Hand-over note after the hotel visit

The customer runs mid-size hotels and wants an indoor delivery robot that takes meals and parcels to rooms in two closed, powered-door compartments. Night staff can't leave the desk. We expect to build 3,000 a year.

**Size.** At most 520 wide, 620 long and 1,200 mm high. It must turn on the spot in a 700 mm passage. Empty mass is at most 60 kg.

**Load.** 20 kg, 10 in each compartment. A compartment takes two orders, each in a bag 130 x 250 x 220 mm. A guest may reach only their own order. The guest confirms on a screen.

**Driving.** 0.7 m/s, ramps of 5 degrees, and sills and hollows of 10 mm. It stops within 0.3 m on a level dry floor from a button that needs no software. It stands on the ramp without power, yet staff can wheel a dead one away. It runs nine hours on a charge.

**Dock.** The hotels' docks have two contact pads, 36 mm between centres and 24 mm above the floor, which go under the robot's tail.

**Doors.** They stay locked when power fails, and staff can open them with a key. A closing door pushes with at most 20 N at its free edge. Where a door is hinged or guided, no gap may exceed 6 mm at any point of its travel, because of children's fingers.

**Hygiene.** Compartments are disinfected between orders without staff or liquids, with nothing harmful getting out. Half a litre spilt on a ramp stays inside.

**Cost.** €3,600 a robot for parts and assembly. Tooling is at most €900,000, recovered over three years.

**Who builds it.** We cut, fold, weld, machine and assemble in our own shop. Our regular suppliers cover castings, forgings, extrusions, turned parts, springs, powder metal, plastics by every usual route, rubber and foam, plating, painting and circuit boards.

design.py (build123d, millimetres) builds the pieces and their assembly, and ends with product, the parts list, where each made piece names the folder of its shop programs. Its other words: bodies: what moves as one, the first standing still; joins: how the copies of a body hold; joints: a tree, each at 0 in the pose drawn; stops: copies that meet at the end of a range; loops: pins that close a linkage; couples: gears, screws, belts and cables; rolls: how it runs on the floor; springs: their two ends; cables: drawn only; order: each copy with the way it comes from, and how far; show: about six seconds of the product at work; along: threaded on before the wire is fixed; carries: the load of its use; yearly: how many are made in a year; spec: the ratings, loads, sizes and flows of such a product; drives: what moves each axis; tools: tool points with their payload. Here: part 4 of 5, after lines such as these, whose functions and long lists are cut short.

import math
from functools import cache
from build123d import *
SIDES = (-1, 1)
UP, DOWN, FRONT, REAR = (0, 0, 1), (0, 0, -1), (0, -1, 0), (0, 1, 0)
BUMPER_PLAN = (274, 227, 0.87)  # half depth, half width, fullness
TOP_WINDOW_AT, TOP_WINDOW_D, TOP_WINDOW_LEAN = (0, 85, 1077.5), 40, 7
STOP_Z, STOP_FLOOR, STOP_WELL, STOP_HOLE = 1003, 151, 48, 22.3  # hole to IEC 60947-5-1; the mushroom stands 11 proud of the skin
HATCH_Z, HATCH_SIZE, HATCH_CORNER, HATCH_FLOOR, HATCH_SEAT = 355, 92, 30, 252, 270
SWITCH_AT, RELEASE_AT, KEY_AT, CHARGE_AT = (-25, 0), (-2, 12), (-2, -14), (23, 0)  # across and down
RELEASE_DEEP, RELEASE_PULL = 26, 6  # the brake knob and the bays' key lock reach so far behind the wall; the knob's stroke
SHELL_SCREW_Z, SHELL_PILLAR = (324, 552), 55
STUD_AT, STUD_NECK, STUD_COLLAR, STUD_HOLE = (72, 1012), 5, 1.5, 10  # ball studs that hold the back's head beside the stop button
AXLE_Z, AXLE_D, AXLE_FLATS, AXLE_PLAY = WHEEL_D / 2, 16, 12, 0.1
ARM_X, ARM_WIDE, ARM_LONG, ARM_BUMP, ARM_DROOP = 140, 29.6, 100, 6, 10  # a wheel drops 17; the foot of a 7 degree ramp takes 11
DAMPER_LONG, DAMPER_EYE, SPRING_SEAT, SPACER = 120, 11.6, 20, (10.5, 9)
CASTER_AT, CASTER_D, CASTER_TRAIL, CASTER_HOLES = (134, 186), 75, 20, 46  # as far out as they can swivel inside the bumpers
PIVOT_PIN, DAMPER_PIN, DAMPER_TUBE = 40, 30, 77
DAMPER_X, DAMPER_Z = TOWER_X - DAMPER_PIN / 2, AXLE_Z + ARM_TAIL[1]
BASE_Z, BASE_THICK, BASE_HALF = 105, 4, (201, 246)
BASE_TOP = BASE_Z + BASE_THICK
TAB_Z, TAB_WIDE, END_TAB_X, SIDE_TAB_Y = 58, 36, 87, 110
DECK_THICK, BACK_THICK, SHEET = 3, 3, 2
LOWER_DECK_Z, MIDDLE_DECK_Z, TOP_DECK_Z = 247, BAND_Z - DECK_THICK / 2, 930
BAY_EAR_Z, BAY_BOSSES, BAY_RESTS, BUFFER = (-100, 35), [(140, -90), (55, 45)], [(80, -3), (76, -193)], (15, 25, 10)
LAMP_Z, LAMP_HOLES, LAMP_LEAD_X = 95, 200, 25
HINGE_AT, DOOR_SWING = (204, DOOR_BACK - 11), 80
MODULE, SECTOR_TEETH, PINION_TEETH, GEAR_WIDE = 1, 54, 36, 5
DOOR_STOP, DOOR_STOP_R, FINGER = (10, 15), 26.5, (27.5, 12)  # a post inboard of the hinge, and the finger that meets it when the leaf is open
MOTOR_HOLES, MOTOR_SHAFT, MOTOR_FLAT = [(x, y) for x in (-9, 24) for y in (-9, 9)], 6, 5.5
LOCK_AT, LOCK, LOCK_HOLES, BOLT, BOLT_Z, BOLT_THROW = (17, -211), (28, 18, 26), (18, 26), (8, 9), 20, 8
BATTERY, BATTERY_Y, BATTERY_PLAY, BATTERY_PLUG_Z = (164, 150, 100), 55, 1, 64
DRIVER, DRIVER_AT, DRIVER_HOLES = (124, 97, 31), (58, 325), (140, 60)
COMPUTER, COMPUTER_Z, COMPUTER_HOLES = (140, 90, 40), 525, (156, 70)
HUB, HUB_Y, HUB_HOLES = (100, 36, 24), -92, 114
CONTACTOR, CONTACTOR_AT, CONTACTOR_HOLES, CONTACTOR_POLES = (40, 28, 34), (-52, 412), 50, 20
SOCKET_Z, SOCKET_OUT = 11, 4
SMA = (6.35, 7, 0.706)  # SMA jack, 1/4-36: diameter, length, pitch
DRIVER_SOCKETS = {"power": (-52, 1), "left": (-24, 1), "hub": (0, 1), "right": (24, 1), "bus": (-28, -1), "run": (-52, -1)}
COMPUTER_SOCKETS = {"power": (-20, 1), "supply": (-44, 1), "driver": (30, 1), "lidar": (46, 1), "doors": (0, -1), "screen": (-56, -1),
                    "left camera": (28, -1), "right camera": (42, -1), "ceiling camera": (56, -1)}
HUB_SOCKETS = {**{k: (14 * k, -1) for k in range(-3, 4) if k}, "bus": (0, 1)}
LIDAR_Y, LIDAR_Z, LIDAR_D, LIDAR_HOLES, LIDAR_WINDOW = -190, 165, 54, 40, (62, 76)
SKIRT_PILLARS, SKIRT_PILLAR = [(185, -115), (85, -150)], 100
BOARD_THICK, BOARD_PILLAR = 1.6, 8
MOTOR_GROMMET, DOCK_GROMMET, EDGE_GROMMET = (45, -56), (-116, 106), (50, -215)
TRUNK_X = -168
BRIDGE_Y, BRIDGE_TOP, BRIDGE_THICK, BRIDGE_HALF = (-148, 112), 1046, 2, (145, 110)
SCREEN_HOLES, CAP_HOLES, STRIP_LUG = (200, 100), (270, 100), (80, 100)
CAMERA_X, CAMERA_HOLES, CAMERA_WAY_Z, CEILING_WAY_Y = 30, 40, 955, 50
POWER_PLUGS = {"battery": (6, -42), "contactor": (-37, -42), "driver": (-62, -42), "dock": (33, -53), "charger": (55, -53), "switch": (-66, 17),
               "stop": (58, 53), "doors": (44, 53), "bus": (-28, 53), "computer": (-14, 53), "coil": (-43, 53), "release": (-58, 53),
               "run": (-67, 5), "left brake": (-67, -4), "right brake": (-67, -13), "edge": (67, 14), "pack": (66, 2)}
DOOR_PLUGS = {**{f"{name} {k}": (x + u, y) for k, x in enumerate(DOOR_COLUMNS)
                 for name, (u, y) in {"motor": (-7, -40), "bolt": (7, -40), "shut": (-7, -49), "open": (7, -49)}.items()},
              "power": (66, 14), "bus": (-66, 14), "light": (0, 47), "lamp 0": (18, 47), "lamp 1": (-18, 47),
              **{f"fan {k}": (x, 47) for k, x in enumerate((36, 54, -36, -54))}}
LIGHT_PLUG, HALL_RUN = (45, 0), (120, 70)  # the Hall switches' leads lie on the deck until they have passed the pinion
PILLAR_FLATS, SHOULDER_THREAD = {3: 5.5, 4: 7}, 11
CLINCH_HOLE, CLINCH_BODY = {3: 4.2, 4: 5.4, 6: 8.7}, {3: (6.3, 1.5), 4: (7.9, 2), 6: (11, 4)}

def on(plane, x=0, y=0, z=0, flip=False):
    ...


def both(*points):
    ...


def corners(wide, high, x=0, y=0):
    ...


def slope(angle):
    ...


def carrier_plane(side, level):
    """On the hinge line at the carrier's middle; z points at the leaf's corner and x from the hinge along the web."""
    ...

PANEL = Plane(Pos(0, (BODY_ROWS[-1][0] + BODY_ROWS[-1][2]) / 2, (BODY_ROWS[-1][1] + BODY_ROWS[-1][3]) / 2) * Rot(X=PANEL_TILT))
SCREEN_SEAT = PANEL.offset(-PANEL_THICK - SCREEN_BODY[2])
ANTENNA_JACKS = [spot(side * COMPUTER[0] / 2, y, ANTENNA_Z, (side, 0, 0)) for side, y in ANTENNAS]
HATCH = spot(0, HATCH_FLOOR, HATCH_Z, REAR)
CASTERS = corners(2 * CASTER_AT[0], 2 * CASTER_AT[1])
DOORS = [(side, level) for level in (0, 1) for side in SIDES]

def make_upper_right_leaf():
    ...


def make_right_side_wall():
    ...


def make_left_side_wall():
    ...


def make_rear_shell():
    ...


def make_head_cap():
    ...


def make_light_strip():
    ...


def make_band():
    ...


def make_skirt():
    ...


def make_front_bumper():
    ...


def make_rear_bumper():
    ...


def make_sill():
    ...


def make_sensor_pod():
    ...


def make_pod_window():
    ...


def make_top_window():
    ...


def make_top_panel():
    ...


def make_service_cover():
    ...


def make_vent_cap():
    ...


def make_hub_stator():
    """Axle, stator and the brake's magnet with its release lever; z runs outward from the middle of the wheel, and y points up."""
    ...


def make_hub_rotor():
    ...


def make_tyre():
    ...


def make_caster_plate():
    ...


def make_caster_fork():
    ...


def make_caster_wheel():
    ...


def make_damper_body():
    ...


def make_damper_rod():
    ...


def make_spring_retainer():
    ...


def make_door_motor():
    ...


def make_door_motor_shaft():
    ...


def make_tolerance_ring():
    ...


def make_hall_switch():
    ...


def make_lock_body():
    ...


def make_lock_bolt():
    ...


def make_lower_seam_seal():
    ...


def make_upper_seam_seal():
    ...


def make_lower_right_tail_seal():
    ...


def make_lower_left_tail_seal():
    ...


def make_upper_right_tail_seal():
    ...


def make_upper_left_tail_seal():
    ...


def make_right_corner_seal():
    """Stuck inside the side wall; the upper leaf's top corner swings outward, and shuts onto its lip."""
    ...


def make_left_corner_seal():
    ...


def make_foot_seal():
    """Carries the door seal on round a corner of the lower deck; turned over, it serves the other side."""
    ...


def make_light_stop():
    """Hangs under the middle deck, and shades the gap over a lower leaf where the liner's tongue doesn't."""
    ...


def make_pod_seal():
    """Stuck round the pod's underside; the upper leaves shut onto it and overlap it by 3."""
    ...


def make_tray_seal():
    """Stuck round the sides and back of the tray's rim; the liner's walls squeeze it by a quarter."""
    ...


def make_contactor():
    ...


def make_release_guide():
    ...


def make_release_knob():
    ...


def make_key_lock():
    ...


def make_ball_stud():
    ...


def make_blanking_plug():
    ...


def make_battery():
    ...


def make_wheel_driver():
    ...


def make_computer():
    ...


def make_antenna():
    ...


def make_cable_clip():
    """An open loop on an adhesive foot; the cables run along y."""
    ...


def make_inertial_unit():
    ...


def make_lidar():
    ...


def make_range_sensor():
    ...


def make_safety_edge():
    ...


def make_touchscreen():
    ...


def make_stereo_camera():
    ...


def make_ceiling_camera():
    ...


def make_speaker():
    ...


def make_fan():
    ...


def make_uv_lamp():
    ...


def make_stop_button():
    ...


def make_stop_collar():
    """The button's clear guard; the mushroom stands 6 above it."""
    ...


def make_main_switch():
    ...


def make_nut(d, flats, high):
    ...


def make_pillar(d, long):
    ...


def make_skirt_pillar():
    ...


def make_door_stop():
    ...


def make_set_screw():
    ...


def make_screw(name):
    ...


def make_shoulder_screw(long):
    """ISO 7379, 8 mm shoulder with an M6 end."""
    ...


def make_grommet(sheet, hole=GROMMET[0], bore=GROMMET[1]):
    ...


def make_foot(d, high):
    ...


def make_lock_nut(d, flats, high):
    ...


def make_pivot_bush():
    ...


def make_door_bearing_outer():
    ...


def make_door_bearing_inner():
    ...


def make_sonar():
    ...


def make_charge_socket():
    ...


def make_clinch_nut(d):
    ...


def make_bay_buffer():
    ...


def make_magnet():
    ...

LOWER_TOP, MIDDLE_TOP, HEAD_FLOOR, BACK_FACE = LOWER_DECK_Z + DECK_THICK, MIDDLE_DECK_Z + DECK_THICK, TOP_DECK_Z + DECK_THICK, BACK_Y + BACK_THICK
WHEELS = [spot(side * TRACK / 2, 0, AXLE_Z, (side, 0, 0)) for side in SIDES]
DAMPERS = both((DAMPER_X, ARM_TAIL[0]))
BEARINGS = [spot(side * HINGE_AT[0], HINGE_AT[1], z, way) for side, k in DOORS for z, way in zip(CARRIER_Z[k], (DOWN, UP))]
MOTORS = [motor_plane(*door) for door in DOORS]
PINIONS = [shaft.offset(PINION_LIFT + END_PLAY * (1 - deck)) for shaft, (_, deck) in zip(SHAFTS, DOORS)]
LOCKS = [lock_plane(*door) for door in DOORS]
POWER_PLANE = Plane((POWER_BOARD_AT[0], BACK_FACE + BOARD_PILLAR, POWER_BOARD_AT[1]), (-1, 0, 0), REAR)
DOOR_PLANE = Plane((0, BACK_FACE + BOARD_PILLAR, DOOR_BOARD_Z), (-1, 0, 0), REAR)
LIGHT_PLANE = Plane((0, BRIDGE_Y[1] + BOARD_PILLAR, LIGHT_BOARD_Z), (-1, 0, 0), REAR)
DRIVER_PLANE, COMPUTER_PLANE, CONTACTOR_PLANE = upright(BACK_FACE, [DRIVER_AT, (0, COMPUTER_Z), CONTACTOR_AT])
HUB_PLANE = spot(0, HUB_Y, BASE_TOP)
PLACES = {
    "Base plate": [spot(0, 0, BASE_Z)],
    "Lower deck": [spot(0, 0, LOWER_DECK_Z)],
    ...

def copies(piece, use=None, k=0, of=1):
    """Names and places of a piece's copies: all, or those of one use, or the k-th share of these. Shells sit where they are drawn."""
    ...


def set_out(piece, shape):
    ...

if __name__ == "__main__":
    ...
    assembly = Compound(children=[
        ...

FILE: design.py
        *set_out("Upper right leaf", make_upper_right_leaf()),  # Upper right leaf
        *set_out("Left side wall", make_left_side_wall()),  # Left side wall
        *set_out("Right side wall", make_right_side_wall()),  # Right side wall
        *set_out("Rear shell", make_rear_shell()),  # Rear shell
        *set_out("Head cap", make_head_cap()),  # Head cap
        *set_out("Light strip", make_light_strip()),  # Light strip
        *set_out("Band", make_band()),  # Band
        *set_out("Skirt", make_skirt()),  # Skirt
        *set_out("Front bumper", make_front_bumper()),  # Front bumper
        *set_out("Rear bumper", make_rear_bumper()),  # Rear bumper
        *set_out("Sill", make_sill()),  # Sill
        *set_out("Sensor pod", make_sensor_pod()),  # Sensor pod
        *set_out("Pod window", make_pod_window()),  # Pod window
        *set_out("Top window", make_top_window()),  # Top window
        *set_out("Top panel", make_top_panel()),  # Top panel
        *set_out("Service cover", make_service_cover()),  # Service cover
        *set_out("Vent cap", make_vent_cap()),  # Vent cap
        *set_out("Hub stator", make_hub_stator()),  # Hub stator
        *set_out("Hub rotor", make_hub_rotor()),  # Hub rotor
        *set_out("Tyre", make_tyre()),  # Tyre
        *set_out("Caster plate", make_caster_plate()),  # Caster plate
        *set_out("Caster fork", make_caster_fork()),  # Caster fork
        *set_out("Caster wheel", make_caster_wheel()),  # Caster wheel
        *set_out("Damper body", make_damper_body()),  # Damper body
        *set_out("Damper rod", make_damper_rod()),  # Damper rod
        *set_out("Spring retainer", make_spring_retainer()),  # Spring retainer
        *set_out("Door motor", make_door_motor()),  # Door motor
        *set_out("Door motor shaft", make_door_motor_shaft()),  # Door motor shaft
        *set_out("Hall switch", make_hall_switch()),  # Hall switch
        *set_out("Lock body", make_lock_body()),  # Lock body
        *set_out("Lock bolt", make_lock_bolt()),  # Lock bolt
        *set_out("Lower seam seal", make_lower_seam_seal()),  # Lower seam seal
        *set_out("Upper seam seal", make_upper_seam_seal()),  # Upper seam seal
        *set_out("Lower left tail seal", make_lower_left_tail_seal()),  # Lower left tail seal
        *set_out("Lower right tail seal", make_lower_right_tail_seal()),  # Lower right tail seal
        *set_out("Upper left tail seal", make_upper_left_tail_seal()),  # Upper left tail seal
        *set_out("Upper right tail seal", make_upper_right_tail_seal()),  # Upper right tail seal
        *set_out("Left corner seal", make_left_corner_seal()),  # Left corner seal
        *set_out("Right corner seal", make_right_corner_seal()),  # Right corner seal
        *set_out("Foot seal", make_foot_seal()),  # Foot seal
        *set_out("Light stop", make_light_stop()),  # Light stop
        *set_out("Pod seal", make_pod_seal()),  # Pod seal
        *set_out("Tray seal", make_tray_seal()),  # Tray seal
        *set_out("Contactor", make_contactor()),  # Contactor
        *set_out("Release guide", make_release_guide()),  # Release guide
        *set_out("Release knob", make_release_knob()),  # Release knob
        *set_out("Key lock", make_key_lock()),  # Key lock
        *set_out("Ball stud", make_ball_stud()),  # Ball stud
        *set_out("Blanking plug", make_blanking_plug()),  # Blanking plug
        *set_out("Release button nut", make_nut(12, 14, 2.5)),  # Release button nut
        *set_out("Stud grommet", make_grommet(BRIDGE_THICK, STUD_HOLE, STUD_NECK)),  # Stud grommet
        *set_out("Battery", make_battery()),  # Battery
        *set_out("Wheel driver", make_wheel_driver()),  # Wheel driver
        *set_out("Computer", make_computer()),  # Computer
        *set_out("Antenna", make_antenna()),  # Antenna
        *set_out("Cable clip", make_cable_clip()),  # Cable clip
        *set_out("Inertial unit", make_inertial_unit()),  # Inertial unit
        *set_out("Lidar", make_lidar()),  # Lidar
        *set_out("Range sensor", make_range_sensor()),  # Range sensor
        *set_out("Safety edge", make_safety_edge()),  # Safety edge
        *set_out("Touchscreen", make_touchscreen()),  # Touchscreen
        *set_out("Stereo camera", make_stereo_camera()),  # Stereo camera
        *set_out("Ceiling camera", make_ceiling_camera()),  # Ceiling camera
        *set_out("Speaker", make_speaker()),  # Speaker
        *set_out("Fan", make_fan()),  # Fan
        *set_out("UV lamp", make_uv_lamp()),  # UV lamp
        *set_out("Stop button", make_stop_button()),  # Stop button
        *set_out("Stop collar", make_stop_collar()),  # Stop collar
        *set_out("Main switch", make_main_switch()),  # Main switch
        *set_out("Pivot bush", make_pivot_bush()),  # Pivot bush
        *set_out("Door bearing outer", make_door_bearing_outer()),  # Door bearing outer
        *set_out("Door bearing inner", make_door_bearing_inner()),  # Door bearing inner
        *set_out("Sonar", make_sonar()),  # Sonar
        *set_out("Charge socket", make_charge_socket()),  # Charge socket
        *set_out("Tolerance ring", make_tolerance_ring()),  # Tolerance ring
        *set_out("Set screw", make_set_screw()),  # Set screw
        *set_out("Door stop", make_door_stop()),  # Door stop
        *set_out("Skirt pillar", make_skirt_pillar()),  # Skirt pillar
        *set_out("Bay buffer", make_bay_buffer()),  # Bay buffer
        *set_out("Magnet", make_magnet()),  # Magnet
        *set_out("Lock nut", make_lock_nut(6, 10, 7)),  # Lock nut
        *set_out("Hinge nut", make_lock_nut(5, 8, 6.2)),  # Hinge nut
        *set_out("Divider nut", make_lock_nut(4, 7, 5.5)),  # Divider nut
        *set_out("Pivot pin", make_shoulder_screw(PIVOT_PIN)),  # Pivot pin
        *set_out("Damper pin", make_shoulder_screw(DAMPER_PIN)),  # Damper pin
        *set_out("Bump pad", make_foot(20, 5)),  # Bump pad
        *set_out("Bay pad", make_foot(20, 5)),  # Bay pad
        *set_out("Stop button nut", make_nut(22, 27, 5)),  # Stop button nut
        *set_out("Charge socket nut", make_nut(16, 19, 3)),  # Charge socket nut
        *set_out("Base grommet", make_grommet(BASE_THICK)),  # Base grommet
        *set_out("Back grommet", make_grommet(BACK_THICK)),  # Back grommet
        *set_out("Front bay pad", make_foot(12, 3)),  # Front bay pad
        *set_out("Buffer nut", make_nut(4, 7, 2)),  # Buffer nut
        *set_out("Clinch nut M3", make_clinch_nut(3)),  # Clinch nut M3
        *set_out("Clinch nut M4", make_clinch_nut(4)),  # Clinch nut M4
        *set_out("Clinch nut M6", make_clinch_nut(6)),  # Clinch nut M6
        *set_out("Shell pillar", make_pillar(4, SHELL_PILLAR)),  # Shell pillar
        *set_out("Board pillar", make_pillar(3, BOARD_PILLAR)),  # Board pillar
        *set_out("Cap screw M5x20", make_screw("ISO4762 M5x20")),  # Cap screw M5x20
        *set_out("Cap screw M5x45", make_screw("ISO4762 M5x45")),  # Cap screw M5x45
        *set_out("Screw M5x20", make_screw("ISO7380 M5x20")),  # Screw M5x20
        *set_out("Keeper screw", make_screw("ISO7380 M3x6")),  # Keeper screw
        *set_out("Screw M6x16", make_screw("ISO7380 M6x16")),  # Screw M6x16
        *set_out("Screw M6x12", make_screw("ISO7380 M6x12")),  # Screw M6x12
        *set_out("Screw M5x16", make_screw("ISO7380 M5x16")),  # Screw M5x16
        *set_out("Screw M4x16", make_screw("ISO7380 M4x16")),  # Screw M4x16
        *set_out("Screw M4x10", make_screw("ISO7380 M4x10")),  # Screw M4x10
        *set_out("Screw M4x8", make_screw("ISO7380 M4x8")),  # Screw M4x8
        *set_out("Screw M4x6", make_screw("ISO7380 M4x6")),  # Screw M4x6
        *set_out("Screw M3x8", make_screw("ISO7380 M3x8")),  # Screw M3x8
        *set_out("Screw M3x6", make_screw("ISO7045 M3x6")),  # Screw M3x6
        *set_out("Screw M3x5", make_screw("ISO7045 M3x5")),  # Screw M3x5
        *set_out("Tapping screw 4.2x13", make_screw("TAPPING 4.2x13")),  # Tapping screw 4.2x13
        *set_out("Tapping screw 2.9x9.5", make_screw("TAPPING 2.9x9.5")),  # Tapping screw 2.9x9.5
    ])


# ---- The product
WHITE, BLACK = "#e9e7e1 paint", "#1b1b1d plastic"
STEEL, PLATE, STRONG, ALLOY, PROFILE = "steel DC01", "mild steel S235", "structural steel S355", "aluminium 5052-H32", "aluminium 6063-T6"
MADE = {
    (PLATE, "black paint"): ["Base plate"],
    (PLATE, "light grey paint"): ["Lower deck"],
    (PLATE, "zinc steel"): ["Pivot bracket", "Damper tower", "Keeper"],
    (STEEL, "zinc steel"): ["Top leg", "Battery cover", "Battery gate", "Lidar bracket", "Screen bridge", "Camera bracket"],
    (STRONG, "zinc steel"): ["Top rail", "Lower carrier", "Upper carrier", "Axle clamp"],
    (ALLOY, "aluminium"): ["Middle deck", "Top deck", "Back plate"],
    (PROFILE, "aluminium"): ["Column", "Front post", "Rear post", "Cross beam", "Nose beam"],
    ("aluminium A356", "aluminium"): ["Swing arm"],
    ("spring steel", "blackened steel"): ["Suspension spring"],
    ("stainless steel 303", "stainless steel"): ["Hinge pin"],
    ("brass C360", "brass"): ["Spacer"],
    ("phosphor bronze", "nickel"): ["Charging contact"],
    ("PC-ABS", WHITE): ["Lower left leaf", "Lower right leaf", "Upper left leaf", "Upper right leaf", "Left side wall", "Right side wall",
                        "Rear shell", "Head cap", "Skirt", "Service cover"],
    ("ABS", BLACK): ["Band", "Front bumper", "Rear bumper", "Sill", "Sensor pod", "Lower duct", "Upper duct"],
    ("ABS V0", BLACK): ["Contact block"],
    ("PP", "#dddbd5 plastic"): ["Vent cap"],
    ("ASA", "#55575b plastic"): ["Bay liner", "Lower divider", "Upper divider", "Spill tray", "Right guard", "Left guard"],
    ("PC", "#aaa7b0 plastic"): ["Light strip"],
    ("acrylic", "#0c0c0e plastic"): ["Top panel", "Top window", "Pod window"],  # black, and clear to infrared
    ("PA6-GF30", BLACK): ["Door sector"],
    ("sintered steel", "steel"): ["Door pinion", "Pinion hub"],
    ("foam", "black foam"): ["Door seal", "Duct seal", "Battery pad"],  # the seals soft and open-celled, 4 kPa at a quarter; the pads firm, 50 kPa
    ("FR4", "green plastic"): ["Power board", "Door board"],
    ("FR4", "white plastic"): ["Light board"],
}


def thread(d, start, end, at=(0, 0), male=False, pitch=None):
    return {"male": male, "d": d, "pitch": pitch or {3: 0.5, 4: 0.7, 6: 1}[d], "from": [*at, start], "to": [*at, end]}


def bought(name, grams, finish, material, *threads):
    return {"bought": name, "grams": grams, "finish": finish, "material": material, **({"threads": list(threads)} if threads else {})}


def pillar(d, long, grams):
    return bought(f"hexagon spacer M{d} x {long}, male and female", grams, "brass", "brass", thread(d, 0, -2 * d, male=True),
                  thread(d, long, long - 2 * d))


HUB_MOTOR = ("hub servo motor 6.5 inch 48 V 200 W, 5 N m, with tyre, two sealed bearings, 1024-line encoder "
             "and spring-applied brake of 3.4 N m with hand release lever")
PULL_KNOB = "twist-lock pull knob M12 with two Bowden cables and a contact that opens when it is pulled, 36 V 2 A"
STOP_BUTTON = "emergency stop button 22 mm with guard collar, 2 NC, 60 V 3 A"
CASTER = "swivel castor 75 mm, polyurethane, 60 kg"
DAMPER = "oil damper 148 mm, 47 mm stroke"
GEARMOTOR = "worm gear motor 24 V 5 W, 290:1, 10 rpm, 1 N m, self-locking"
DOOR_BEARING = "flanged ball bearing F688-2RS 8x16x5"
SOLENOID = "solenoid bolt actuator 24 V 6 W, 8 mm throw, 5 N, shot by its spring without power, with hand release by cable"
BOUGHT = {
    "Hub stator": bought(HUB_MOTOR, 1850, "steel", "steel"),
    "Hub rotor": bought(HUB_MOTOR, 1100, "black paint", "aluminium"),
    "Tyre": bought(HUB_MOTOR, 380, "black rubber", "rubber"),
    "Caster plate": bought(CASTER, 140, "zinc steel", "steel"),
    "Caster fork": bought(CASTER, 150, "zinc steel", "steel"),
    "Caster wheel": bought(CASTER, 130, "dark grey plastic", "polyurethane"),
    "Damper body": bought(DAMPER, 45, "aluminium", "aluminium"),
    "Damper rod": bought(DAMPER, 30, "steel", "steel"),

    "Spring retainer": bought("slotted spring retainer clip 28 mm", 5, "aluminium", "aluminium"),
    "Pivot bush": bought("flanged sintered bronze bush 8x12x12", 8, "bronze", "bronze"),
    "Pivot pin": bought("shoulder screw ISO 7379 8x40 M6", 23, "blackened steel", "steel",
                        thread(6, -PIVOT_PIN, -PIVOT_PIN - SHOULDER_THREAD, male=True)),
    "Damper pin": bought("shoulder screw ISO 7379 8x30 M6", 19, "blackened steel", "steel",
                         thread(6, -DAMPER_PIN, -DAMPER_PIN - SHOULDER_THREAD, male=True)),
    "Door motor": bought(GEARMOTOR, 155, "zinc steel", "zinc", *[thread(3, 0, -7, at) for at in MOTOR_HOLES]),
    "Door motor shaft": bought(GEARMOTOR, 20, "steel", "steel"),
    "Tolerance ring": bought("tolerance ring 10x12x5, a corrugated spring clip that slips at 2 N m", 0.4, "stainless steel", "spring steel"),
    "Door stop": bought("round threaded spacer M6 x 15, 10 across", 6, "zinc steel", "steel", thread(6, 0, DOOR_STOP[1])),
    "Door bearing outer": bought(DOOR_BEARING, 3, "steel", "steel"),
    "Door bearing inner": bought(DOOR_BEARING, 1.4, "steel", "steel"),
    "Hall switch": bought("Hall proximity sensor 5 V, open collector, on at 28 mT and off at 22, slotted flange", 1, "black plastic", "plastic"),
    "Lock body": bought(SOLENOID, 48, "zinc steel", "steel"),
    "Lock bolt": bought(SOLENOID, 14, "steel", "steel"),
    "Lower seam seal": bought("self-adhesive open-cell EPDM sponge edge seal, 4 kPa at a quarter, 319 long", 4, "black foam", "foam"),
    "Upper seam seal": bought("self-adhesive open-cell EPDM sponge edge seal, 4 kPa at a quarter, 306 long", 4, "black foam", "foam"),
    **{f"{deck} {hand} tail seal": bought(f"self-adhesive EPDM sponge strip 1.5 thick, cut to 13 x {long}", 1, "black foam", "foam")
       for deck, long in (("Lower", 322), ("Upper", 310)) for hand in ("left", "right")},
    **{f"{hand} corner seal": bought("self-adhesive EPDM sponge strip 1.5 thick, cut to 16 x 35", 0.2, "black foam", "foam")
       for hand in ("Left", "Right")},
    "Foot seal": bought("self-adhesive open-cell foam strip 8 x 8, 150 long", 0.5, "black foam", "foam"),
    "Light stop": bought("self-adhesive foam strip 15 x 8, 40 long", 0.3, "black foam", "foam"),
    "Pod seal": bought("self-adhesive open-cell EPDM sponge strip 6 x 5, 4 kPa at a quarter, 210 long", 1.2, "black foam", "foam"),
    "Tray seal": bought("self-adhesive closed-cell silicone sponge wedge 6 x 7, food grade, 820 long", 10, "#55575b foam", "foam"),
    "Contactor": bought("DC contactor, breaks 30 A at 80 V, magnetic blow-out, coil 12 V 1.5 W", 95, "black plastic", "PBT-GF30"),
    "Release guide": bought(PULL_KNOB, 19, "nickel", "brass", thread(12, 0, -RELEASE_DEEP, male=True, pitch=0.75)),
    "Release knob": bought(PULL_KNOB, 8, "#d9a514 paint", "aluminium"),
    "Key lock": bought("emergency release lock M12 with four Bowden cables", 22, "chrome", "zinc", thread(12, 0, -RELEASE_DEEP, male=True, pitch=0.75)),
    "Release button nut": bought("panel nut M12x0.75", 1, "nickel", "brass", thread(12, 0, 2.5, pitch=0.75)),
    "Ball stud": bought("ball stud 6.4 mm with tapping thread 4.2 x 10", 4, "zinc steel", "steel", thread(4.2, 0, 10, male=True, pitch=-1.4)),
    "Stud grommet": bought("rubber grommet 10 x 5 for 2 mm sheet", 1, "black rubber", "rubber"),
    "Blanking plug": bought("EPDM blind grommet 12 for a 3 mm wall", 1, "#55575b rubber", "rubber"),
    "Battery": bought("lithium-ion battery 48 V 12 Ah with protection board, thermistor, charge switch and CAN fuel gauge", 4300,
                      "#27509b plastic", "plastic"),
    "Wheel driver": bought("two-channel hub servo driver 48 V 15 A, CAN, stop input, forward limit input", 430, "black paint", "aluminium"),
    "Computer": bought("fanless navigation computer 12 V 12 W with Wi-Fi, 4G and lift radio", 620, "dark grey paint", "aluminium",
                       *[{"male": True, "d": SMA[0], "pitch": SMA[2], "from": list(jack.origin), "to": list(on(jack, z=SMA[1]).origin)}
                         for jack in ANTENNA_JACKS]),
    "Antenna": bought("wide-band stub antenna 50 mm, SMA", 7, "black plastic", "plastic", thread(SMA[0], 1, SMA[1], pitch=SMA[2])),
    "Cable clip": bought("self-adhesive cable clip 12 mm", 1, "white plastic", "PA6"),
    "Inertial unit": bought("inertial unit with sensor inputs 12 V 1 W, CAN", 90, "black paint", "aluminium"),
    "Lidar": bought("lidar 270 degrees 25 m, 12 V 3 W", 220, "black plastic", "aluminium",
                    *[thread(3, 0, 8, at) for at in corners(LIDAR_HOLES, LIDAR_HOLES)]),
    "Sonar": bought("ultrasonic transducer 40 kHz, 16 mm", 4, "#55524c plastic", "plastic"),
    "Range sensor": bought("infrared range sensor 5 V 0.3 W", 10, "black plastic", "ABS"),
    "Safety edge": bought("self-adhesive contact strip 22 x 2 mm, normally closed, 24 V 0.5 A", 35, "black rubber", "rubber"),
    "Touchscreen": bought("10.1 inch touch panel computer 12 V 8 W with audio amplifier", 780, "#2d3560 plastic", "aluminium",
                          *[thread(3, 0, 7, at) for at in corners(*SCREEN_HOLES)]),
    "Stereo camera": bought("stereo depth camera USB 5 V 1.5 W", 40, "black paint", "aluminium",
                            *[thread(3, 0, 7, at) for at in both((CAMERA_HOLES / 2, 0))]),
    "Ceiling camera": bought("infrared marker camera USB 5 V 0.5 W", 12, "black plastic", "plastic"),
    "Speaker": bought("loudspeaker 52 mm 4 ohm 3 W", 55, "black plastic", "steel"),
    "Fan": bought("fan 60x60x20 24 V 1 W", 45, "black plastic", "PBT-GF30"),
    "UV lamp": bought("UV-C LED lamp 24 V 3 W with guard", 80, "aluminium", "aluminium", *[thread(3, 0, 7, at) for at in both((LAMP_HOLES / 2, 0))]),
    "Stop button": bought(STOP_BUTTON, 40, "#b3161b plastic", "plastic", thread(22, 0, -14, male=True, pitch=1)),
    "Stop collar": bought(STOP_BUTTON, 7, "clear", "PC"),
    "Stop button nut": bought("panel nut M22x1", 4, "black plastic", "PA6", thread(22, 0, 5, pitch=1)),
    "Charge socket": bought("panel socket GX16, 2 pins, 7 A", 12, "nickel", "zinc", thread(16, 0, -10, male=True, pitch=1)),
    "Charge socket nut": bought("panel nut M16x1", 3, "nickel", "brass", thread(16, 0, 3, pitch=1)),
    "Bay buffer": bought("rubber buffer 15 x 25 with M4 stud", 9, "black rubber", "rubber", thread(4, 0, -BUFFER[2], male=True)),
    "Divider nut": bought("hexagon lock nut M4 with nylon insert", 1, "zinc steel", "steel", thread(4, 0, 5.5)),
    "Base grommet": bought("rubber grommet 18 x 14 for 4 mm sheet", 1, "black rubber", "rubber"),
    "Back grommet": bought("rubber grommet 18 x 14 for 3 mm sheet", 1, "black rubber", "rubber"),
    "Skirt pillar": bought("hexagon spacer M4 x 100, female at both ends", 34, "brass", "brass", thread(4, 0, 8),
                           thread(4, SKIRT_PILLAR, SKIRT_PILLAR - 8)),
    "Shell pillar": pillar(4, SHELL_PILLAR, 20),
    "Board pillar": pillar(3, BOARD_PILLAR, 1.8),
    "Main switch": {"bought": "SWITCH rocker"},
    "Bump pad": {"bought": "FOOT 20x5"},
    "Bay pad": {"bought": "FOOT 20x5"},
    "Front bay pad": {"bought": "FOOT 12x3"},
    "Buffer nut": {"bought": "ISO4035 M4"},
    "Set screw": {"bought": "ISO4026 M3x5"},
    "Magnet": {"bought": "MAGNET 5x2"},
    "Lock nut": {"bought": "ISO7040 M6"},
    "Hinge nut": {"bought": "ISO7040 M5"},
    **{f"Clinch nut M{d}": {"bought": f"CLINCH M{d}"} for d in CLINCH_HOLE},
    # The machine screws of running gear, frame and door drives carry a patch of thread-locker, which their standards' names leave out
    "Cap screw M5x20": {"bought": "ISO4762 M5x20"},
    "Cap screw M5x45": {"bought": "ISO4762 M5x45"},
    "Keeper screw": {"bought": "ISO7380 M3x6"},
    **{f"Screw {size}": {"bought": f"ISO7380 {size}"} for size in ("M6x16", "M6x12", "M5x20", "M5x16", "M4x16", "M4x10", "M4x6", "M3x8")},
    "Screw M4x8": {"bought": "ISO7380 M4x8", "finish": "blackened steel"},
    **{f"Screw {size}": {"bought": f"ISO7045 {size}"} for size in ("M3x6", "M3x5")},
    **{f"Tapping screw {size}": {"bought": f"TAPPING {size}"} for size in ("4.2x13", "2.9x9.5")},
}

HANDS = ("left", "right")
CASTER_NAMES = [f"{end} {hand} caster" for hand in HANDS for end in ("front", "rear")]
DOOR_NAMES = [f"{deck} {hand} door" for deck in ("lower", "upper") for hand in HANDS]
BOLT_NAMES = [f"{name} bolt" for name in DOOR_NAMES]
LEAF_SEALS = [["Lower left tail seal-1"], ["Lower right tail seal-1", "Lower seam seal-1"],
              ["Upper left tail seal-1"], ["Upper right tail seal-1", "Upper seam seal-1"]]
LEAVES = [f"{deck} {hand} leaf" for deck in ("Lower", "Upper") for hand in HANDS]
CARRIERS = [*copies("Lower carrier"), *copies("Upper carrier")]


def share(k, of, *pieces):
    """The k-th share of the copies of several pieces; a piece may stand with its use."""
    return [name for piece in pieces for name in copies(*(piece if isinstance(piece, tuple) else (piece, None)), k, of)]


def hinge(name, on_body, at, axis, **more):
    return {"name": name, "type": "hinge", "on": on_body, "moves": name, "at": list(at), "axis": list(axis), **more}


bodies, joints, joins, stops, loops, springs, couples, drives = {"frame": []}, [], [], [], [], [], [], []
ACROSS, GEAR_RATIO = (1, 0, 0), SECTOR_TEETH / PINION_TEETH
for k, (side, hand) in enumerate(zip(SIDES, HANDS)):
    n, arm, tube, rod, eye = k + 1, f"{hand} arm", f"{hand} damper", f"{hand} damper rod", DAMPERS[k]
    bodies[arm] = share(k, 2, "Swing arm", "Pivot bush", "Hub stator", "Axle clamp", "Cap screw M5x20", ("Damper pin", "arm"), ("Spacer", "arm"))
    bodies[f"{hand} wheel"] = share(k, 2, "Hub rotor", "Tyre")
    bodies[tube], bodies[rod] = share(k, 2, "Damper body"), share(k, 2, "Damper rod", "Spring retainer")
    joints += [hinge(arm, "frame", (side * ARM_X, -ARM_LONG, AXLE_Z), ACROSS, range=[-ARM_DROOP, ARM_BUMP]),
               hinge(f"{hand} wheel", arm, WHEELS[k].origin, ACROSS),
               hinge(tube, "frame", (*eye, DAMPER_Z + DAMPER_LONG), ACROSS),
               {"name": rod, "type": "slide", "on": tube, "moves": rod, "at": [*eye, DAMPER_Z + DAMPER_LONG - DAMPER_TUBE], "axis": UP}]
    loops.append({"between": [rod, arm], "at": [*eye, DAMPER_Z], "axis": ACROSS})
    stops += [{"joint": arm, "at": ARM_BUMP, "between": [f"Swing arm-{n}", f"Bump pad-{n}"]},
              {"joint": arm, "at": -ARM_DROOP, "between": [f"Damper rod-{n}", f"Damper body-{n}"]}]
    springs.append({"copy": f"Suspension spring-{n}", "from": [rod, [*eye, DAMPER_Z + SPRING_SEAT]],
                    "to": [tube, [*eye, DAMPER_Z + DAMPER_LONG - SPRING_SEAT]]})
    drives.append({"joint": f"{hand} wheel", "by": [f"Hub stator-{n}", f"Hub rotor-{n}"], "rated": 5, "peak": 15, "speed": 556, "brake": True})
    joins += [[bush, f"Swing arm-{n}", "press"] for bush in share(k, 2, "Pivot bush")]
    joins.append([f"Spring retainer-{n}", f"Damper rod-{n}", "clamp"])  # slid over the rod, and pressed onto its eye by the spring
for k, (name, (x, y)) in enumerate(zip(CASTER_NAMES, CASTERS)):
    bodies[name], bodies[f"{name} wheel"] = share(k, 4, "Caster fork"), share(k, 4, "Caster wheel")
    joints += [hinge(name, "frame", (x, y, BASE_Z - 10), UP), hinge(f"{name} wheel", name, (x, y + CASTER_TRAIL, CASTER_D / 2), ACROSS)]
for k, (name, (side, deck)) in enumerate(zip(DOOR_NAMES, DOORS)):
    n, pinion, bolt = k + 1, f"{name} pinion", BOLT_NAMES[k]
    bodies[name] = [f"{LEAVES[k]}-1", CARRIERS[k], *share(k, 4, "Door sector", "Door bearing outer", ("Magnet", "sector"), ("Screw M3x6", "sector"),
                                                          ("Tapping screw 4.2x13", "leaf"), "Keeper", "Keeper screw"), *LEAF_SEALS[k]]
    bodies[bolt] = [f"Lock bolt-{n}"]
    bodies[pinion] = share(k, 4, "Door motor shaft", "Pinion hub", "Set screw", "Tolerance ring", "Door pinion")
    joints += [hinge(name, "frame", carrier_plane(side, deck).origin, (0, 0, side), range=[0, DOOR_SWING], after={bolt: BOLT_THROW}),
               {"name": bolt, "type": "slide", "on": "frame", "moves": bolt, "at": list(on(LOCKS[k], z=BOLT_Z).origin), "axis": [-side, 0, 0],
                "range": [0, BOLT_THROW]},
               hinge(pinion, "frame", MOTORS[k].origin, (0, 0, side))]
    couples.append({"follows": pinion, "drive": name, "ratio": -GEAR_RATIO, "between": [f"Door pinion-{n}", f"Door sector-{n}"]})
    drives.append({"joint": name, "by": [f"Door motor-{n}", f"Door motor shaft-{n}"], "rated": 1.4, "peak": 2, "speed": 40})
    drives.append({"joint": bolt, "by": [f"Lock body-{n}", f"Lock bolt-{n}"], "rated": 5, "peak": 5, "speed": 80})
    joins += [[pin, inner, "press"] for pin, inner in zip(share(k, 4, "Hinge pin"), share(k, 4, "Door bearing inner"))]
    joins += [[seal, f"{LEAVES[k]}-1", "glue"] for seal in LEAF_SEALS[k]]
    joins += [[ring_copy, CARRIERS[k], "press"] for ring_copy in share(k, 4, "Door bearing outer")]
    joins.append([f"Magnet-{n}", f"Door sector-{n}", "glue"])
    # The ring's waves are pressed in between hub and pinion, and slip when an unbolted leaf meets 12 N at its edge
    joins += [[f"Tolerance ring-{n}", f"{piece}-{n}", "press"] for piece in ("Pinion hub", "Door pinion")]
    stops += [{"joint": name, "at": 0, "between": [f"Keeper-{n}", f"Lock body-{n}"]},
              {"joint": name, "at": DOOR_SWING, "between": [CARRIERS[k], f"Door stop-{n}"]}]
for size in CLINCH_HOLE:
    for host in PLACES[f"Clinch nut M{size}"]:
        joins += [[nut, name, "press"] for k, name in enumerate(copies(host)) for nut in copies(f"Clinch nut M{size}", host, k, len(copies(host)))]
for piece, host, how in (
        ("Bump pad", "Base plate", "glue"), ("Bay pad", "Lower deck", "glue"), ("Front bay pad", "Lower deck", "glue"),
        (("Battery pad", "cover"), "Battery cover", "glue"), (("Battery pad", "gate"), "Battery gate", "glue"), ("Cable clip", "Back plate", "glue"),
        ("Sonar", "Skirt", "glue"), ("Range sensor", "Skirt", "glue"), ("Safety edge", "Front bumper", "glue"), ("Pod window", "Sensor pod", "glue"),
        ("Top window", "Head cap", "glue"), ("Top panel", "Head cap", "glue"), ("Vent cap", "Rear shell", "snap"),
        ("Main switch", "Rear shell", "snap"), ("Pod seal", "Sensor pod", "glue"), ("Foot seal", "Lower deck", "glue"),
        ("Light stop", "Middle deck", "glue"), ("Left corner seal", "Left side wall", "glue"), ("Right corner seal", "Right side wall", "glue"),
        (("Magnet", "shell"), "Rear shell", "glue"), (("Magnet", "cover"), "Service cover", "glue")):
    joins += [[name, f"{host}-1", how] for name in share(0, 1, piece)]
# The cover has no guide but its spigot: two pairs of magnets hold it, and a finger pulls it off
bodies["service cover"] = share(0, 1, "Service cover", ("Magnet", "cover"))
joints.append({"name": "service cover", "type": "slide", "on": "frame", "moves": "service cover", "at": [0, HATCH_SEAT, HATCH_Z], "axis": REAR,
               "range": [0, 60], "loose": True, "holds_by": share(0, 2, ("Magnet", "cover"), ("Magnet", "shell"))})
bodies["brake release"] = ["Release knob-1"]
joints.append({"name": "brake release", "type": "slide", "on": "frame", "moves": "brake release", "at": list(on(HATCH, *RELEASE_AT).origin),
               "axis": REAR, "range": [0, RELEASE_PULL], "after": {"service cover": 60}, "holds_by": ["Release knob-1", "Release guide-1"]})
stops += [{"joint": "brake release", "at": at, "between": ["Release knob-1", "Release guide-1"]} for at in (0, RELEASE_PULL)]
joins += [["Door seal-1", "Lower deck-1", "glue"], ["Door seal-2", "Band-1", "glue"]]
joins += [[stud, grommet, "snap"] for stud, grommet in zip(copies("Ball stud"), copies("Stud grommet"))]
joins += [[seal, f"{deck} duct-{n}", "glue"] for n in (1, 2) for deck, seal in zip(("Lower", "Upper"), share(n - 1, 2, "Duct seal"))]
for n, deck in enumerate(("Lower", "Upper"), 1):  # dividers, once unscrewed, and trays come out forward by hand
    joins += [[f"Spill tray-{n}", f"Bay liner-{n}", "rests"], [f"{deck} divider-1", f"Spill tray-{n}", "rests"],
              [f"Tray seal-{n}", f"Spill tray-{n}", "glue"]]


# ---- Order of assembly
def put(names, way=UP, travel=60):
    return {"put": [names] if isinstance(names, str) else list(names), "from": [round(v, 4) for v in way], "travel": travel}


def fit(piece, use=None, k=0, of=1, travel=30):
    """Steps that bring copies in along their own axes."""
    ways = {}
    for name, plane in copies(piece, use, k, of).items():
        ways.setdefault(tuple(round(v, 4) + 0 for v in plane.z_dir), []).append(name)
    return [put(names, way, travel) for way, names in ways.items()]


def aside(name, first, steps, way=UP, travel=60):
    """A group that is built on the bench and then brought in."""
    return [{"group": name, "steps": [{"put": [first] if isinstance(first, str) else first}, *steps]}, put(f"@{name}", way, travel)]


def arm_steps(k):
    bracket, bring = aside(f"{HANDS[k]} pivot", f"Pivot bracket-{k + 1}", fit("Clinch nut M6", "Pivot bracket", k, 2, 40))
    return [bracket, *aside(f"{HANDS[k]} arm unit", f"Swing arm-{k + 1}", [
        *fit("Pivot bush", None, k, 2), bring, *fit("Pivot pin", None, k, 2, 60), *fit("Lock nut", "pivot", k, 2)], DOWN, 130),
        *fit("Screw M6x12", "pivot", k, 2),
        put(share(k, 2, "Hub stator", "Hub rotor", "Tyre"), DOWN, 170), put(f"Axle clamp-{k + 1}", DOWN, 90), *fit("Cap screw M5x20", None, k, 2)]


def strut_steps(k):
    n, inward = k + 1, (-SIDES[k], 0, 0)
    return [*aside(f"{HANDS[k]} strut", share(k, 2, "Damper body", "Damper rod"),
                   [put(f"Suspension spring-{n}", DOWN, 120), put(f"Spring retainer-{n}", FRONT)], UP, 150),
            put(share(k, 2, ("Spacer", "tower")), REAR, 30), *fit("Damper pin", "tower", k, 2, 50), *fit("Lock nut", "tower", k, 2),
            put(share(k, 2, ("Spacer", "arm")), DOWN, 30), put(share(k, 2, ("Damper pin", "arm")), inward, 50)]


def liner_steps(k):
    return aside(f"bay {k + 1}", f"Bay liner-{k + 1}", [*fit("UV lamp", None, k, 2, 400), *fit("Screw M3x8", "lamp", k, 2)], UP, 620)


def carrier_steps(k):
    bearings = [put([f"Door bearing outer-{i + 1}", f"Door bearing inner-{i + 1}"], BEARINGS[i].z_dir, 20) for i in (2 * k, 2 * k + 1)]
    return aside(f"carrier {k + 1}", CARRIERS[k], [
        *bearings, *fit("Door sector", None, k, 4), *fit("Magnet", "sector", k, 4),
        *fit("Screw M3x6", "sector", k, 4), *[put(f"Hinge pin-{i + 1}", BEARINGS[i].z_dir, 20) for i in (2 * k, 2 * k + 1)]],
                 -MOTORS[k].x_dir, 120)


def leaf_steps(k):
    """A leaf goes onto its carrier's pilot holes with the bolt drawn back."""
    side, deck = DOORS[k]
    bench, bring = aside(LEAVES[k].lower(), f"{LEAVES[k]}-1", [put(f"Keeper-{k + 1}", REAR), *fit("Keeper screw", None, k, 4),
                                                               *[put(seal, (-side, 1, 0)) for seal in LEAF_SEALS[k]]],
                         carrier_plane(side, deck).z_dir, 170)
    return [bench, {**bring, "aside": {f"Lock bolt-{k + 1}": [-side * BOLT_THROW, 0, 0]}}, *fit("Tapping screw 4.2x13", "leaf", k, 4, 60)]


def guard_step(side, deck):
    name = f"{'Right' if side == SIDES[deck] else 'Left'} guard-{deck + 1}"
    return {"put": [name], "path": [[0, 0, SIDES[deck] * 40], [-side * 80, 0, 0], [0, -300, 0]]}


def tray_steps(n):
    bench, _ = aside(f"tray {n}", f"Spill tray-{n}", [put(f"Tray seal-{n}", REAR)])
    return [bench, {"put": [f"@tray {n}"], "path": [[0, 0, 3], [0, -420, 0]]}]


def pinion_steps(k):
    way = PINIONS[k].z_dir
    return [*aside(f"pinion {k + 1}", f"Pinion hub-{k + 1}", [put(f"Tolerance ring-{k + 1}", -way, 20), put(f"Door pinion-{k + 1}", -way, 20)], way,
                   30),
            *fit("Set screw", None, k, 4, 8)]


def wall_steps(k):
    side, hand = SIDES[k], HANDS[k].title()
    return aside(f"{HANDS[k]} wall", f"{hand} side wall-1", [put(f"{hand} corner seal-1", (-side, 0, 0))], (side, 0, 0), 90)


def rail_steps(k):
    return [*aside(f"{HANDS[k]} rail", f"Top rail-{k + 1}", [*fit("Door stop", None, 2 + k, 4), *fit("Screw M6x12", "stop", 2 + k, 4)], UP, 120),
            *aside(f"{HANDS[k]} leg", f"Top leg-{k + 1}", fit("Clinch nut M4", "Top leg", k, 2), UP, 100)]


order = [
    {"put": ["Base plate-1"]}, *fit("Clinch nut M6", "Base plate"), *fit("Base grommet"), put(copies("Bump pad"), DOWN),
    put(copies("Column")), put(copies("Rear post")), *fit("Screw M6x16", "base"),
    put(copies("Damper tower")), *fit("Screw M4x8", "tower"), *arm_steps(0), *arm_steps(1), *strut_steps(0), *strut_steps(1),
    *[put(share(k, 4, "Caster plate", "Caster fork", "Caster wheel"), DOWN, 80) for k in range(4)], *fit("Screw M6x12", "caster", travel=120),
    *aside("dock contacts", "Contact block-1", [put(copies("Charging contact"), DOWN), *fit("Tapping screw 2.9x9.5", "contact")], DOWN, 110),
    *fit("Screw M4x8", "block"),
    *aside("tunnel", "Battery cover-1", fit("Battery pad", "cover", travel=120), UP, 120), *fit("Screw M4x6", "cover"),
    put("Inertial unit-1"), *fit("Screw M3x6", "hub"),
    *aside("lower deck", "Lower deck-1",
           [put(copies("Front post")), *fit("Screw M6x16", "post"), put(copies("Bay pad")), put(copies("Front bay pad")),
            put("Door seal-1"), put(copies("Foot seal")), *fit("Door stop", None, 0, 2), *fit("Screw M6x12", "stop", 0, 2)], UP, 600),
    *fit("Screw M6x16", "column"), *fit("Screw M5x16", "lower"), *liner_steps(0),
    *[pinion_steps(k)[0] for k in range(4)],
    *aside("middle deck", "Middle deck-1", [
        *fit("Clinch nut M4", "Middle deck"), *[put(share(k, 4, "Door motor", "Door motor shaft"), -MOTORS[k].z_dir) for k in range(4)],
        *fit("Screw M3x8", "motor"), *[step for k in range(4) for step in pinion_steps(k)[1:]],
        *fit("Hall switch"), *fit("Screw M3x5", "hall"), *fit("Cross beam"), *fit("Nose beam"), *fit("Tapping screw 4.2x13", "beam"),
        *[put(share(k, 4, "Lock body", "Lock bolt"), LOCKS[k].z_dir) for k in range(4)], *fit("Screw M3x5", "lock"),
        *fit("Buffer nut"), *fit("Bay buffer"), *fit("Light stop")], UP, 290),
    *fit("Screw M5x16", "middle"), *fit("Screw M5x16", "side"),
    *liner_steps(1), *fit("Screw M4x16", "jamb", travel=200),
    # The trays come out between the open leaves; with the guards out too, a straight driver reaches the door motors and Hall switches
    *[guard_step(side, deck) for side, deck in DOORS], *fit("Screw M3x5", "guard", travel=40), *tray_steps(1), *tray_steps(2),
    *rail_steps(0), *rail_steps(1), *fit("Screw M6x16", "rail"), *fit("Screw M6x16", "leg"),
    *[step for k in range(4) for step in (*carrier_steps(k), *fit("Screw M5x20", None, k, 4))], *fit("Cap screw M5x45", travel=50), *fit("Hinge nut"),
    *aside("band", "Band-1", [put("Door seal-2")], FRONT, 170), *fit("Tapping screw 2.9x9.5", "band"),
    *aside("top deck", "Top deck-1", fit("Clinch nut M4", "Top deck", travel=10)), *fit("Screw M4x8", "legs"),
    *aside("back plate", "Back plate-1", [*fit("Back grommet"), *fit("Fan"), *fit("Lower duct"), *fit("Upper duct"),
                                          *fit("Tapping screw 4.2x13", "fan"), *fit("Duct seal"), *fit("Cable clip")], REAR, 130),
    *fit("Screw M4x16", "back"), *fit("Screw M4x8", "top"), *fit("Tapping screw 4.2x13", "liner"), *fit("Shell pillar"),
    *aside("screen", "Screen bridge-1", [*fit("Clinch nut M4", "Screen bridge", travel=10), *fit("Clinch nut M3", travel=6), *fit("Touchscreen"),
                                         *fit("Screw M3x6", "screen", travel=12), *fit("Stud grommet")]), *fit("Screw M4x8", "bridge"),
    *fit("Speaker"), *fit("Screw M3x6", "speaker"), *fit("Ceiling camera"), *fit("Screw M3x6", "ceiling"),
    *fit("Board pillar", "light"), *fit("Light board"), *fit("Screw M3x6", "light"), put("Light strip-1", REAR, 170), *fit("Screw M4x8", "strip"),
    *aside("pod", "Camera bracket-1", [*fit("Stereo camera"), *fit("Screw M3x6", "stereo"), put("Sensor pod-1", FRONT),
                                       *fit("Tapping screw 4.2x13", "pod"), *fit("Pod window"), put("Pod seal-1", DOWN)], FRONT),
    *fit("Screw M4x8", "cameras"),
    *wall_steps(0), *wall_steps(1), *fit("Tapping screw 4.2x13", "wall", travel=120),
    *fit("Screw M4x16", "lug"), *fit("Screw M4x8", "kick"),
    # What is changed in service goes in last: skirt from the front, lidar from below, boards and battery from behind
    *aside("skirt", "Skirt-1", [*fit("Sonar"), *[put(name, -plane.z_dir) for name, plane in copies("Range sensor").items()],
                                put(copies("Skirt pillar"), DOWN, 120), *fit("Screw M4x8", "skirt")], FRONT, 360),
    *fit("Screw M4x10", "pillar", travel=12),
    *aside("lidar", "Lidar bracket-1", [put("Lidar-1"), *fit("Screw M3x6", "lidar")], DOWN, 160), *fit("Screw M4x6", "lidar"),
    *fit("Computer"), *fit("Screw M3x5", "computer"), *fit("Antenna", travel=12), *fit("Wheel driver"), *fit("Screw M3x5", "driver"),
    *fit("Board pillar", "door"), *fit("Door board"), *fit("Screw M3x6", "door"),
    *fit("Board pillar", "power"), *fit("Power board"), *fit("Screw M3x6", "power"), *fit("Contactor"), *fit("Screw M3x5", "contactor"),
    put("Battery-1", REAR, 300), *aside("gate", "Battery gate-1", fit("Battery pad", "gate"), REAR, 140), *fit("Screw M4x6", "gate"),
    *aside("back", "Rear shell-1", [put(["Stop button-1", "Stop collar-1"], REAR), *fit("Stop button nut", travel=40), *fit("Main switch"),
                                    *fit("Charge socket"), *fit("Charge socket nut"), put(["Release guide-1", "Release knob-1"], REAR),
                                    *fit("Key lock", travel=60), *fit("Release button nut"), *fit("Vent cap"),
                                    *fit("Magnet", "shell"), put(copies("Ball stud"), FRONT)], REAR, 180),
    *fit("Screw M4x8", "shell"), *aside("service cover", "Service cover-1", [put(copies("Magnet", "cover"), FRONT)], REAR),
    *aside("cap", "Head cap-1", [*fit("Top panel"), *fit("Top window")], PANEL.z_dir, 140), *fit("Tapping screw 4.2x13", "cap", travel=150),
    put(copies("Blanking plug"), DOWN, 20),
    put(["Lower divider-1", "Upper divider-1"], FRONT, 420), *fit("Screw M4x16", "divider"), *fit("Divider nut"),
    put("Sill-1", (-1, 0, 0)), put("Sill-2", (1, 0, 0)), *fit("Screw M4x8", "sill"), put("Rear bumper-1", REAR, 150), *fit("Screw M4x8", "rear"),
    put("Front bumper-1", FRONT, 150), *fit("Screw M4x8", "front"), put("Safety edge-1", FRONT, 140),
    *[step for k in range(4) for step in leaf_steps(k)],
]


# ---- Harness
RED, BLUE, GREY = "red plastic", "blue plastic", "grey plastic"


def wire(d, *points, finish="black rubber", first="frame", bend=4):
    """A cable along straight runs, with bends of so many diameters; it starts on the body named first."""
    points = [Vector(p) for p in points]
    ways = [(b - a).normalized() for a, b in zip(points, points[1:])]
    through = [(first, points[0], ways[0])]
    for corner, a, b in zip(points[1:], ways, ways[1:]):
        reach = round(bend * d * slope(a.get_angle(b) / 2), 2)
        if reach and (corner - a * reach - through[-1][1]).dot(a) > 1:
            through.append(("frame", corner - a * reach, a))
        through.append(("frame", corner + b * reach, b))
    through.append(("frame", points[-1], ways[-1]))
    return {"d": d, "finish": finish, "through": [[body, [round(v, 2) for v in at], [round(v, 3) for v in way]] for body, at, way in through]}


def twin(d, *points):
    """A red and a black core side by side."""
    points = [Vector(p) for p in points]
    ways = [(b - a).normalized() for a, b in zip(points, points[1:])]
    apart, shifts = ways[0].cross(ways[1]).normalized() * (d / 2), []
    for a, b in zip(ways[:1] + ways, ways + ways[-1:]):
        shifts.append(apart - a * (apart.dot(b) / (1 + a.dot(b))))
        apart -= (a + b) * (apart.dot(b) / (1 + a.dot(b)))
    return [wire(d, *[p + shift * side for p, shift in zip(points, shifts)], finish=finish) for side, finish in zip(SIDES, (RED, "black plastic"))]


def plug(plane, at, out):
    """The way into a board's upright plug."""
    return [plane.from_local_coords((*at, z)) for z in (out, BOARD_THICK)]


def socket(plane, size, at, out):
    """The way into a socket on the side of a cased unit."""
    return [plane.from_local_coords((at[0], at[1] * (size[1] / 2 + SOCKET_OUT + by), SOCKET_Z)) for by in (out, 0)]


def to_power(name, out=45):
    return plug(POWER_PLANE, POWER_PLUGS[name], out)


def to_doors(name, out=40):
    return plug(DOOR_PLANE, DOOR_PLUGS[name], out)


def to_driver(name, out=30):
    return socket(DRIVER_PLANE, DRIVER, DRIVER_SOCKETS[name], out)


def from_below(name):
    """From under the lower deck up into the wheel driver."""
    end = to_driver(name)[1]
    return [(end.X, end.Y, UNDER_DECK), end]


def to_computer(name, out=25):
    return socket(COMPUTER_PLANE, COMPUTER, COMPUTER_SOCKETS[name], out)


def to_hub(name, out=14):
    return socket(HUB_PLANE, HUB, HUB_SOCKETS[name], out)


def to_screen(x, out=25):
    return [SCREEN_SEAT.from_local_coords((x, 32 + by, -10)) for by in (out, 0)]


def trunk(lane, low, high):
    """A lane of the trunk beside the left rear post."""
    return [(TRUNK_X + 4.5 * lane - 3, BACK_FACE + 8, z) for z in (low, high)]


def neck(x, lane_x):
    """From inside the head, through the bridge's window and down behind the back plate."""
    return [(x, BACK_FACE + 7, CAMERA_WAY_Z), (x, BACK_FACE + 7, 900), (lane_x, BACK_FACE + 7, 830)]


def service_loop(at, deep, name):
    """From the service pocket to the power board, with a bight that lets the rear shell stand 200 off."""
    start, end = on(HATCH, *at, -deep).origin, to_power(name, 54)
    low = min(start.Z, end[0].Z + 40) - 130
    return [start, (start.X, end[0].Y, start.Z), (start.X + 12, end[0].Y, low), (end[0].X - 12, end[0].Y, low), *end]


# Rails
#   48 V battery, 20 A fuse F1: power board J1; charged at 3 A through a diode and F2 from the dock contacts or the GX16 socket.
#     The board's controller senses both inlets, and keeps the contactor open while the charger is plugged in.
#     The pack switches its own charge, and reports current, charge and temperature by CAN.
#   48 V drive, 15 A peak: through the DC contactor to the wheel driver (2 x 2.5 mm2). The controller first fills the driver's capacitors through
#     a 25 ohm PTC, which limits itself on a short; it closes the contactor at 90%, gives up after 0.5 s, and finds a welded contact by the
#     same reading. With both off the driver has no supply. A diode leads braking energy back to the pack.
#     The driver feeds each hub motor and reads its encoder by one 6 mm cable.
#   48 V switched, 1 A: through blade fuse F3, the main switch and a soft start that fills U1's capacitor with 2 A.
#   48 V brakes, 2 x 0.1 A: from the switched rail, by a 2 mm lead through each axle. Without current their springs hold 2 x 3.4 N m;
#     the loaded robot needs 2 x 2.5 on 5 degrees. The knob under the service cover frees them by cable, with or without power.
#   12 V, 3 A: converter U1 on the switched rail; computer, stop loop and the board's controller.
#     The computer passes 12 V on to touchscreen and lidar, with the CAN lead to the inertial unit, and 5 V by USB to the three cameras.
#     The inertial unit feeds and reads the sonars and range sensors; the touchscreen drives the speakers.
#   24 V, 2.5 A: converter U2 behind the contactor and F4; door board, with a bridge and a shunt for each door motor (0.5 A),
#     and switches for bolts (0.25 A), fans, lamps and light. A leaf that isn't shut holds its bay's lamp off, whatever the controller does.
#   The stop button's two contacts and the brake knob's lie in series in the stop loop. Opening it, with no software between, tells the driver
#     to stop, takes the current off the brakes and drops the contactor, which cuts wheels, doors and lamps. The bolts stay shot, and the key
#     lock under the service cover draws them by cable.
#   The safety edge goes to the driver's forward limit input and to the controller: pressed or broken, it makes the servos stop and bars
#     forward travel only, so that the robot backs off. Lidar and sonars slow it to 0.05 m/s near anything, from which it stops in the edge's 2 mm.
#   CAN joins computer, wheel driver, inertial unit, door board, power board and battery.
UNDER_DECK, SOCKET_Y, PULL_Y = LOWER_DECK_Z - 21, BACK_FACE + SOCKET_Z, BACK_FACE + DRIVER[2] + 6
battery_lead = [(0, y, BASE_TOP + BATTERY_PLUG_Z) for y in (BATTERY_Y + BATTERY[1] / 2 - 8, to_power("battery")[0].Y)]
knob_contact = on(HATCH, RELEASE_AT[0], RELEASE_AT[1] + 6, -14).origin
stop_bight = [(x, BACK_FACE + 18, z) for x, z in ((-110, 848), (50, 848), (50, 872), (-70, 872), (-70, 896))]
cables = [
    *twin(3.6, *battery_lead, *to_power("battery")),
    *twin(3.6, *to_driver("power", 35)[::-1], to_driver("power", 35)[0] + (0, 42, 0), *to_power("driver")),
    *twin(2, *service_loop(SWITCH_AT, 17.1, "switch")),
    *twin(2, *service_loop(CHARGE_AT, 12, "charger")),
    *twin(1.3, knob_contact, knob_contact - (0, 0, 110), knob_contact - (60, 0, 110), knob_contact + (-60, 0, 10), *to_power("release", 60)),
    *[wire(3.6, *plug(POWER_PLANE, (POWER_PLUGS["contactor"][0] - 2.5 * end, POWER_PLUGS["contactor"][1]), 46)[::-1],
           *[on(CONTACTOR_PLANE, end * CONTACTOR_POLES / 2, z=CONTACTOR[2] + z).origin for z in (20, 3)], finish=RED) for end in SIDES],
    *twin(1.3, *to_power("coil", 26)[::-1], on(CONTACTOR_PLANE, y=CONTACTOR[1] / 2, z=28).origin),
    wire(3, *to_power("run", 38)[::-1], to_driver("run", 16)[0] + (0, 35, 0), *to_driver("run", 16), finish=GREY),  # stop, forward limit, ground
    wire(3, (8, *battery_lead[0][1:]), (8, 190, BASE_TOP + BATTERY_PLUG_Z), (-150, 205, 250), *to_power("pack", 36), finish=BLUE),
    wire(4, *to_computer("supply")[::-1], (-67, 222, 440), *to_power("bus", 52), finish=BLUE),
    wire(4, *to_computer("power")[::-1], (-60, 230, 436), *to_power("computer", 56), finish=RED),
    wire(5, *to_power("doors")[::-1], *trunk(1, 440, 640), *to_doors("power", 50), finish=RED),
    *twin(1.8, *to_power("stop")[::-1], *trunk(0, 440, 830), *stop_bight, (0, BACK_FACE + 7, 945), (0, STOP_FLOOR - 18, 945),
          (0, STOP_FLOOR - 18, STOP_Z - 11)),
    wire(4, to_driver("bus")[1], to_computer("driver")[1], finish=BLUE),
    wire(4, *to_hub("bus", 22)[::-1], (0, to_hub("bus", 22)[0].Y, UNDER_DECK), *from_below("hub"), finish=BLUE),
    wire(4, *to_computer("doors")[::-1], *to_doors("bus", 50), finish=BLUE),
    wire(5, (10, LIDAR_Y + 28, 195), (10, -115, 195), (78, -40, UNDER_DECK), (78, 10, UNDER_DECK), (150, SOCKET_Y, UNDER_DECK),
         (150, SOCKET_Y, to_computer("lidar", 89)[0].Z), *to_computer("lidar", 89), finish=GREY),
    wire(5, *to_screen(-25)[::-1], (-25, 80, CAMERA_WAY_Z), *neck(-25, -82), (-82, BACK_FACE + 7, 650), *to_computer("screen"), finish=GREY),
    wire(3, (0, TOP_WINDOW_AT[1] - 9, BRIDGE_TOP + 9), (0, CEILING_WAY_Y, BRIDGE_TOP + 9), (0, CEILING_WAY_Y, 1000), (24, 85, CAMERA_WAY_Z),
         *neck(24, 84), (84, BACK_FACE + 7, 650), *to_computer("ceiling camera"), finish=GREY),
    *twin(1.3, *plug(LIGHT_PLANE, LIGHT_PLUG, 22)[::-1], (-LIGHT_PLUG[0], 150, CAMERA_WAY_Z), (-LIGHT_PLUG[0], BACK_FACE + 12, 930),
          *to_doors("light")),
    *twin(1.3, (EDGE_GROMMET[0], 1 - BUMPER_PLAN[0], TAB_Z), (*EDGE_GROMMET, TAB_Z), (*EDGE_GROMMET, 145), (40, -140, 145), (-70, -45, UNDER_DECK - 6),
          (-70, 200, UNDER_DECK - 6), (-165, 212, 262), *to_power("edge", 42)),
]
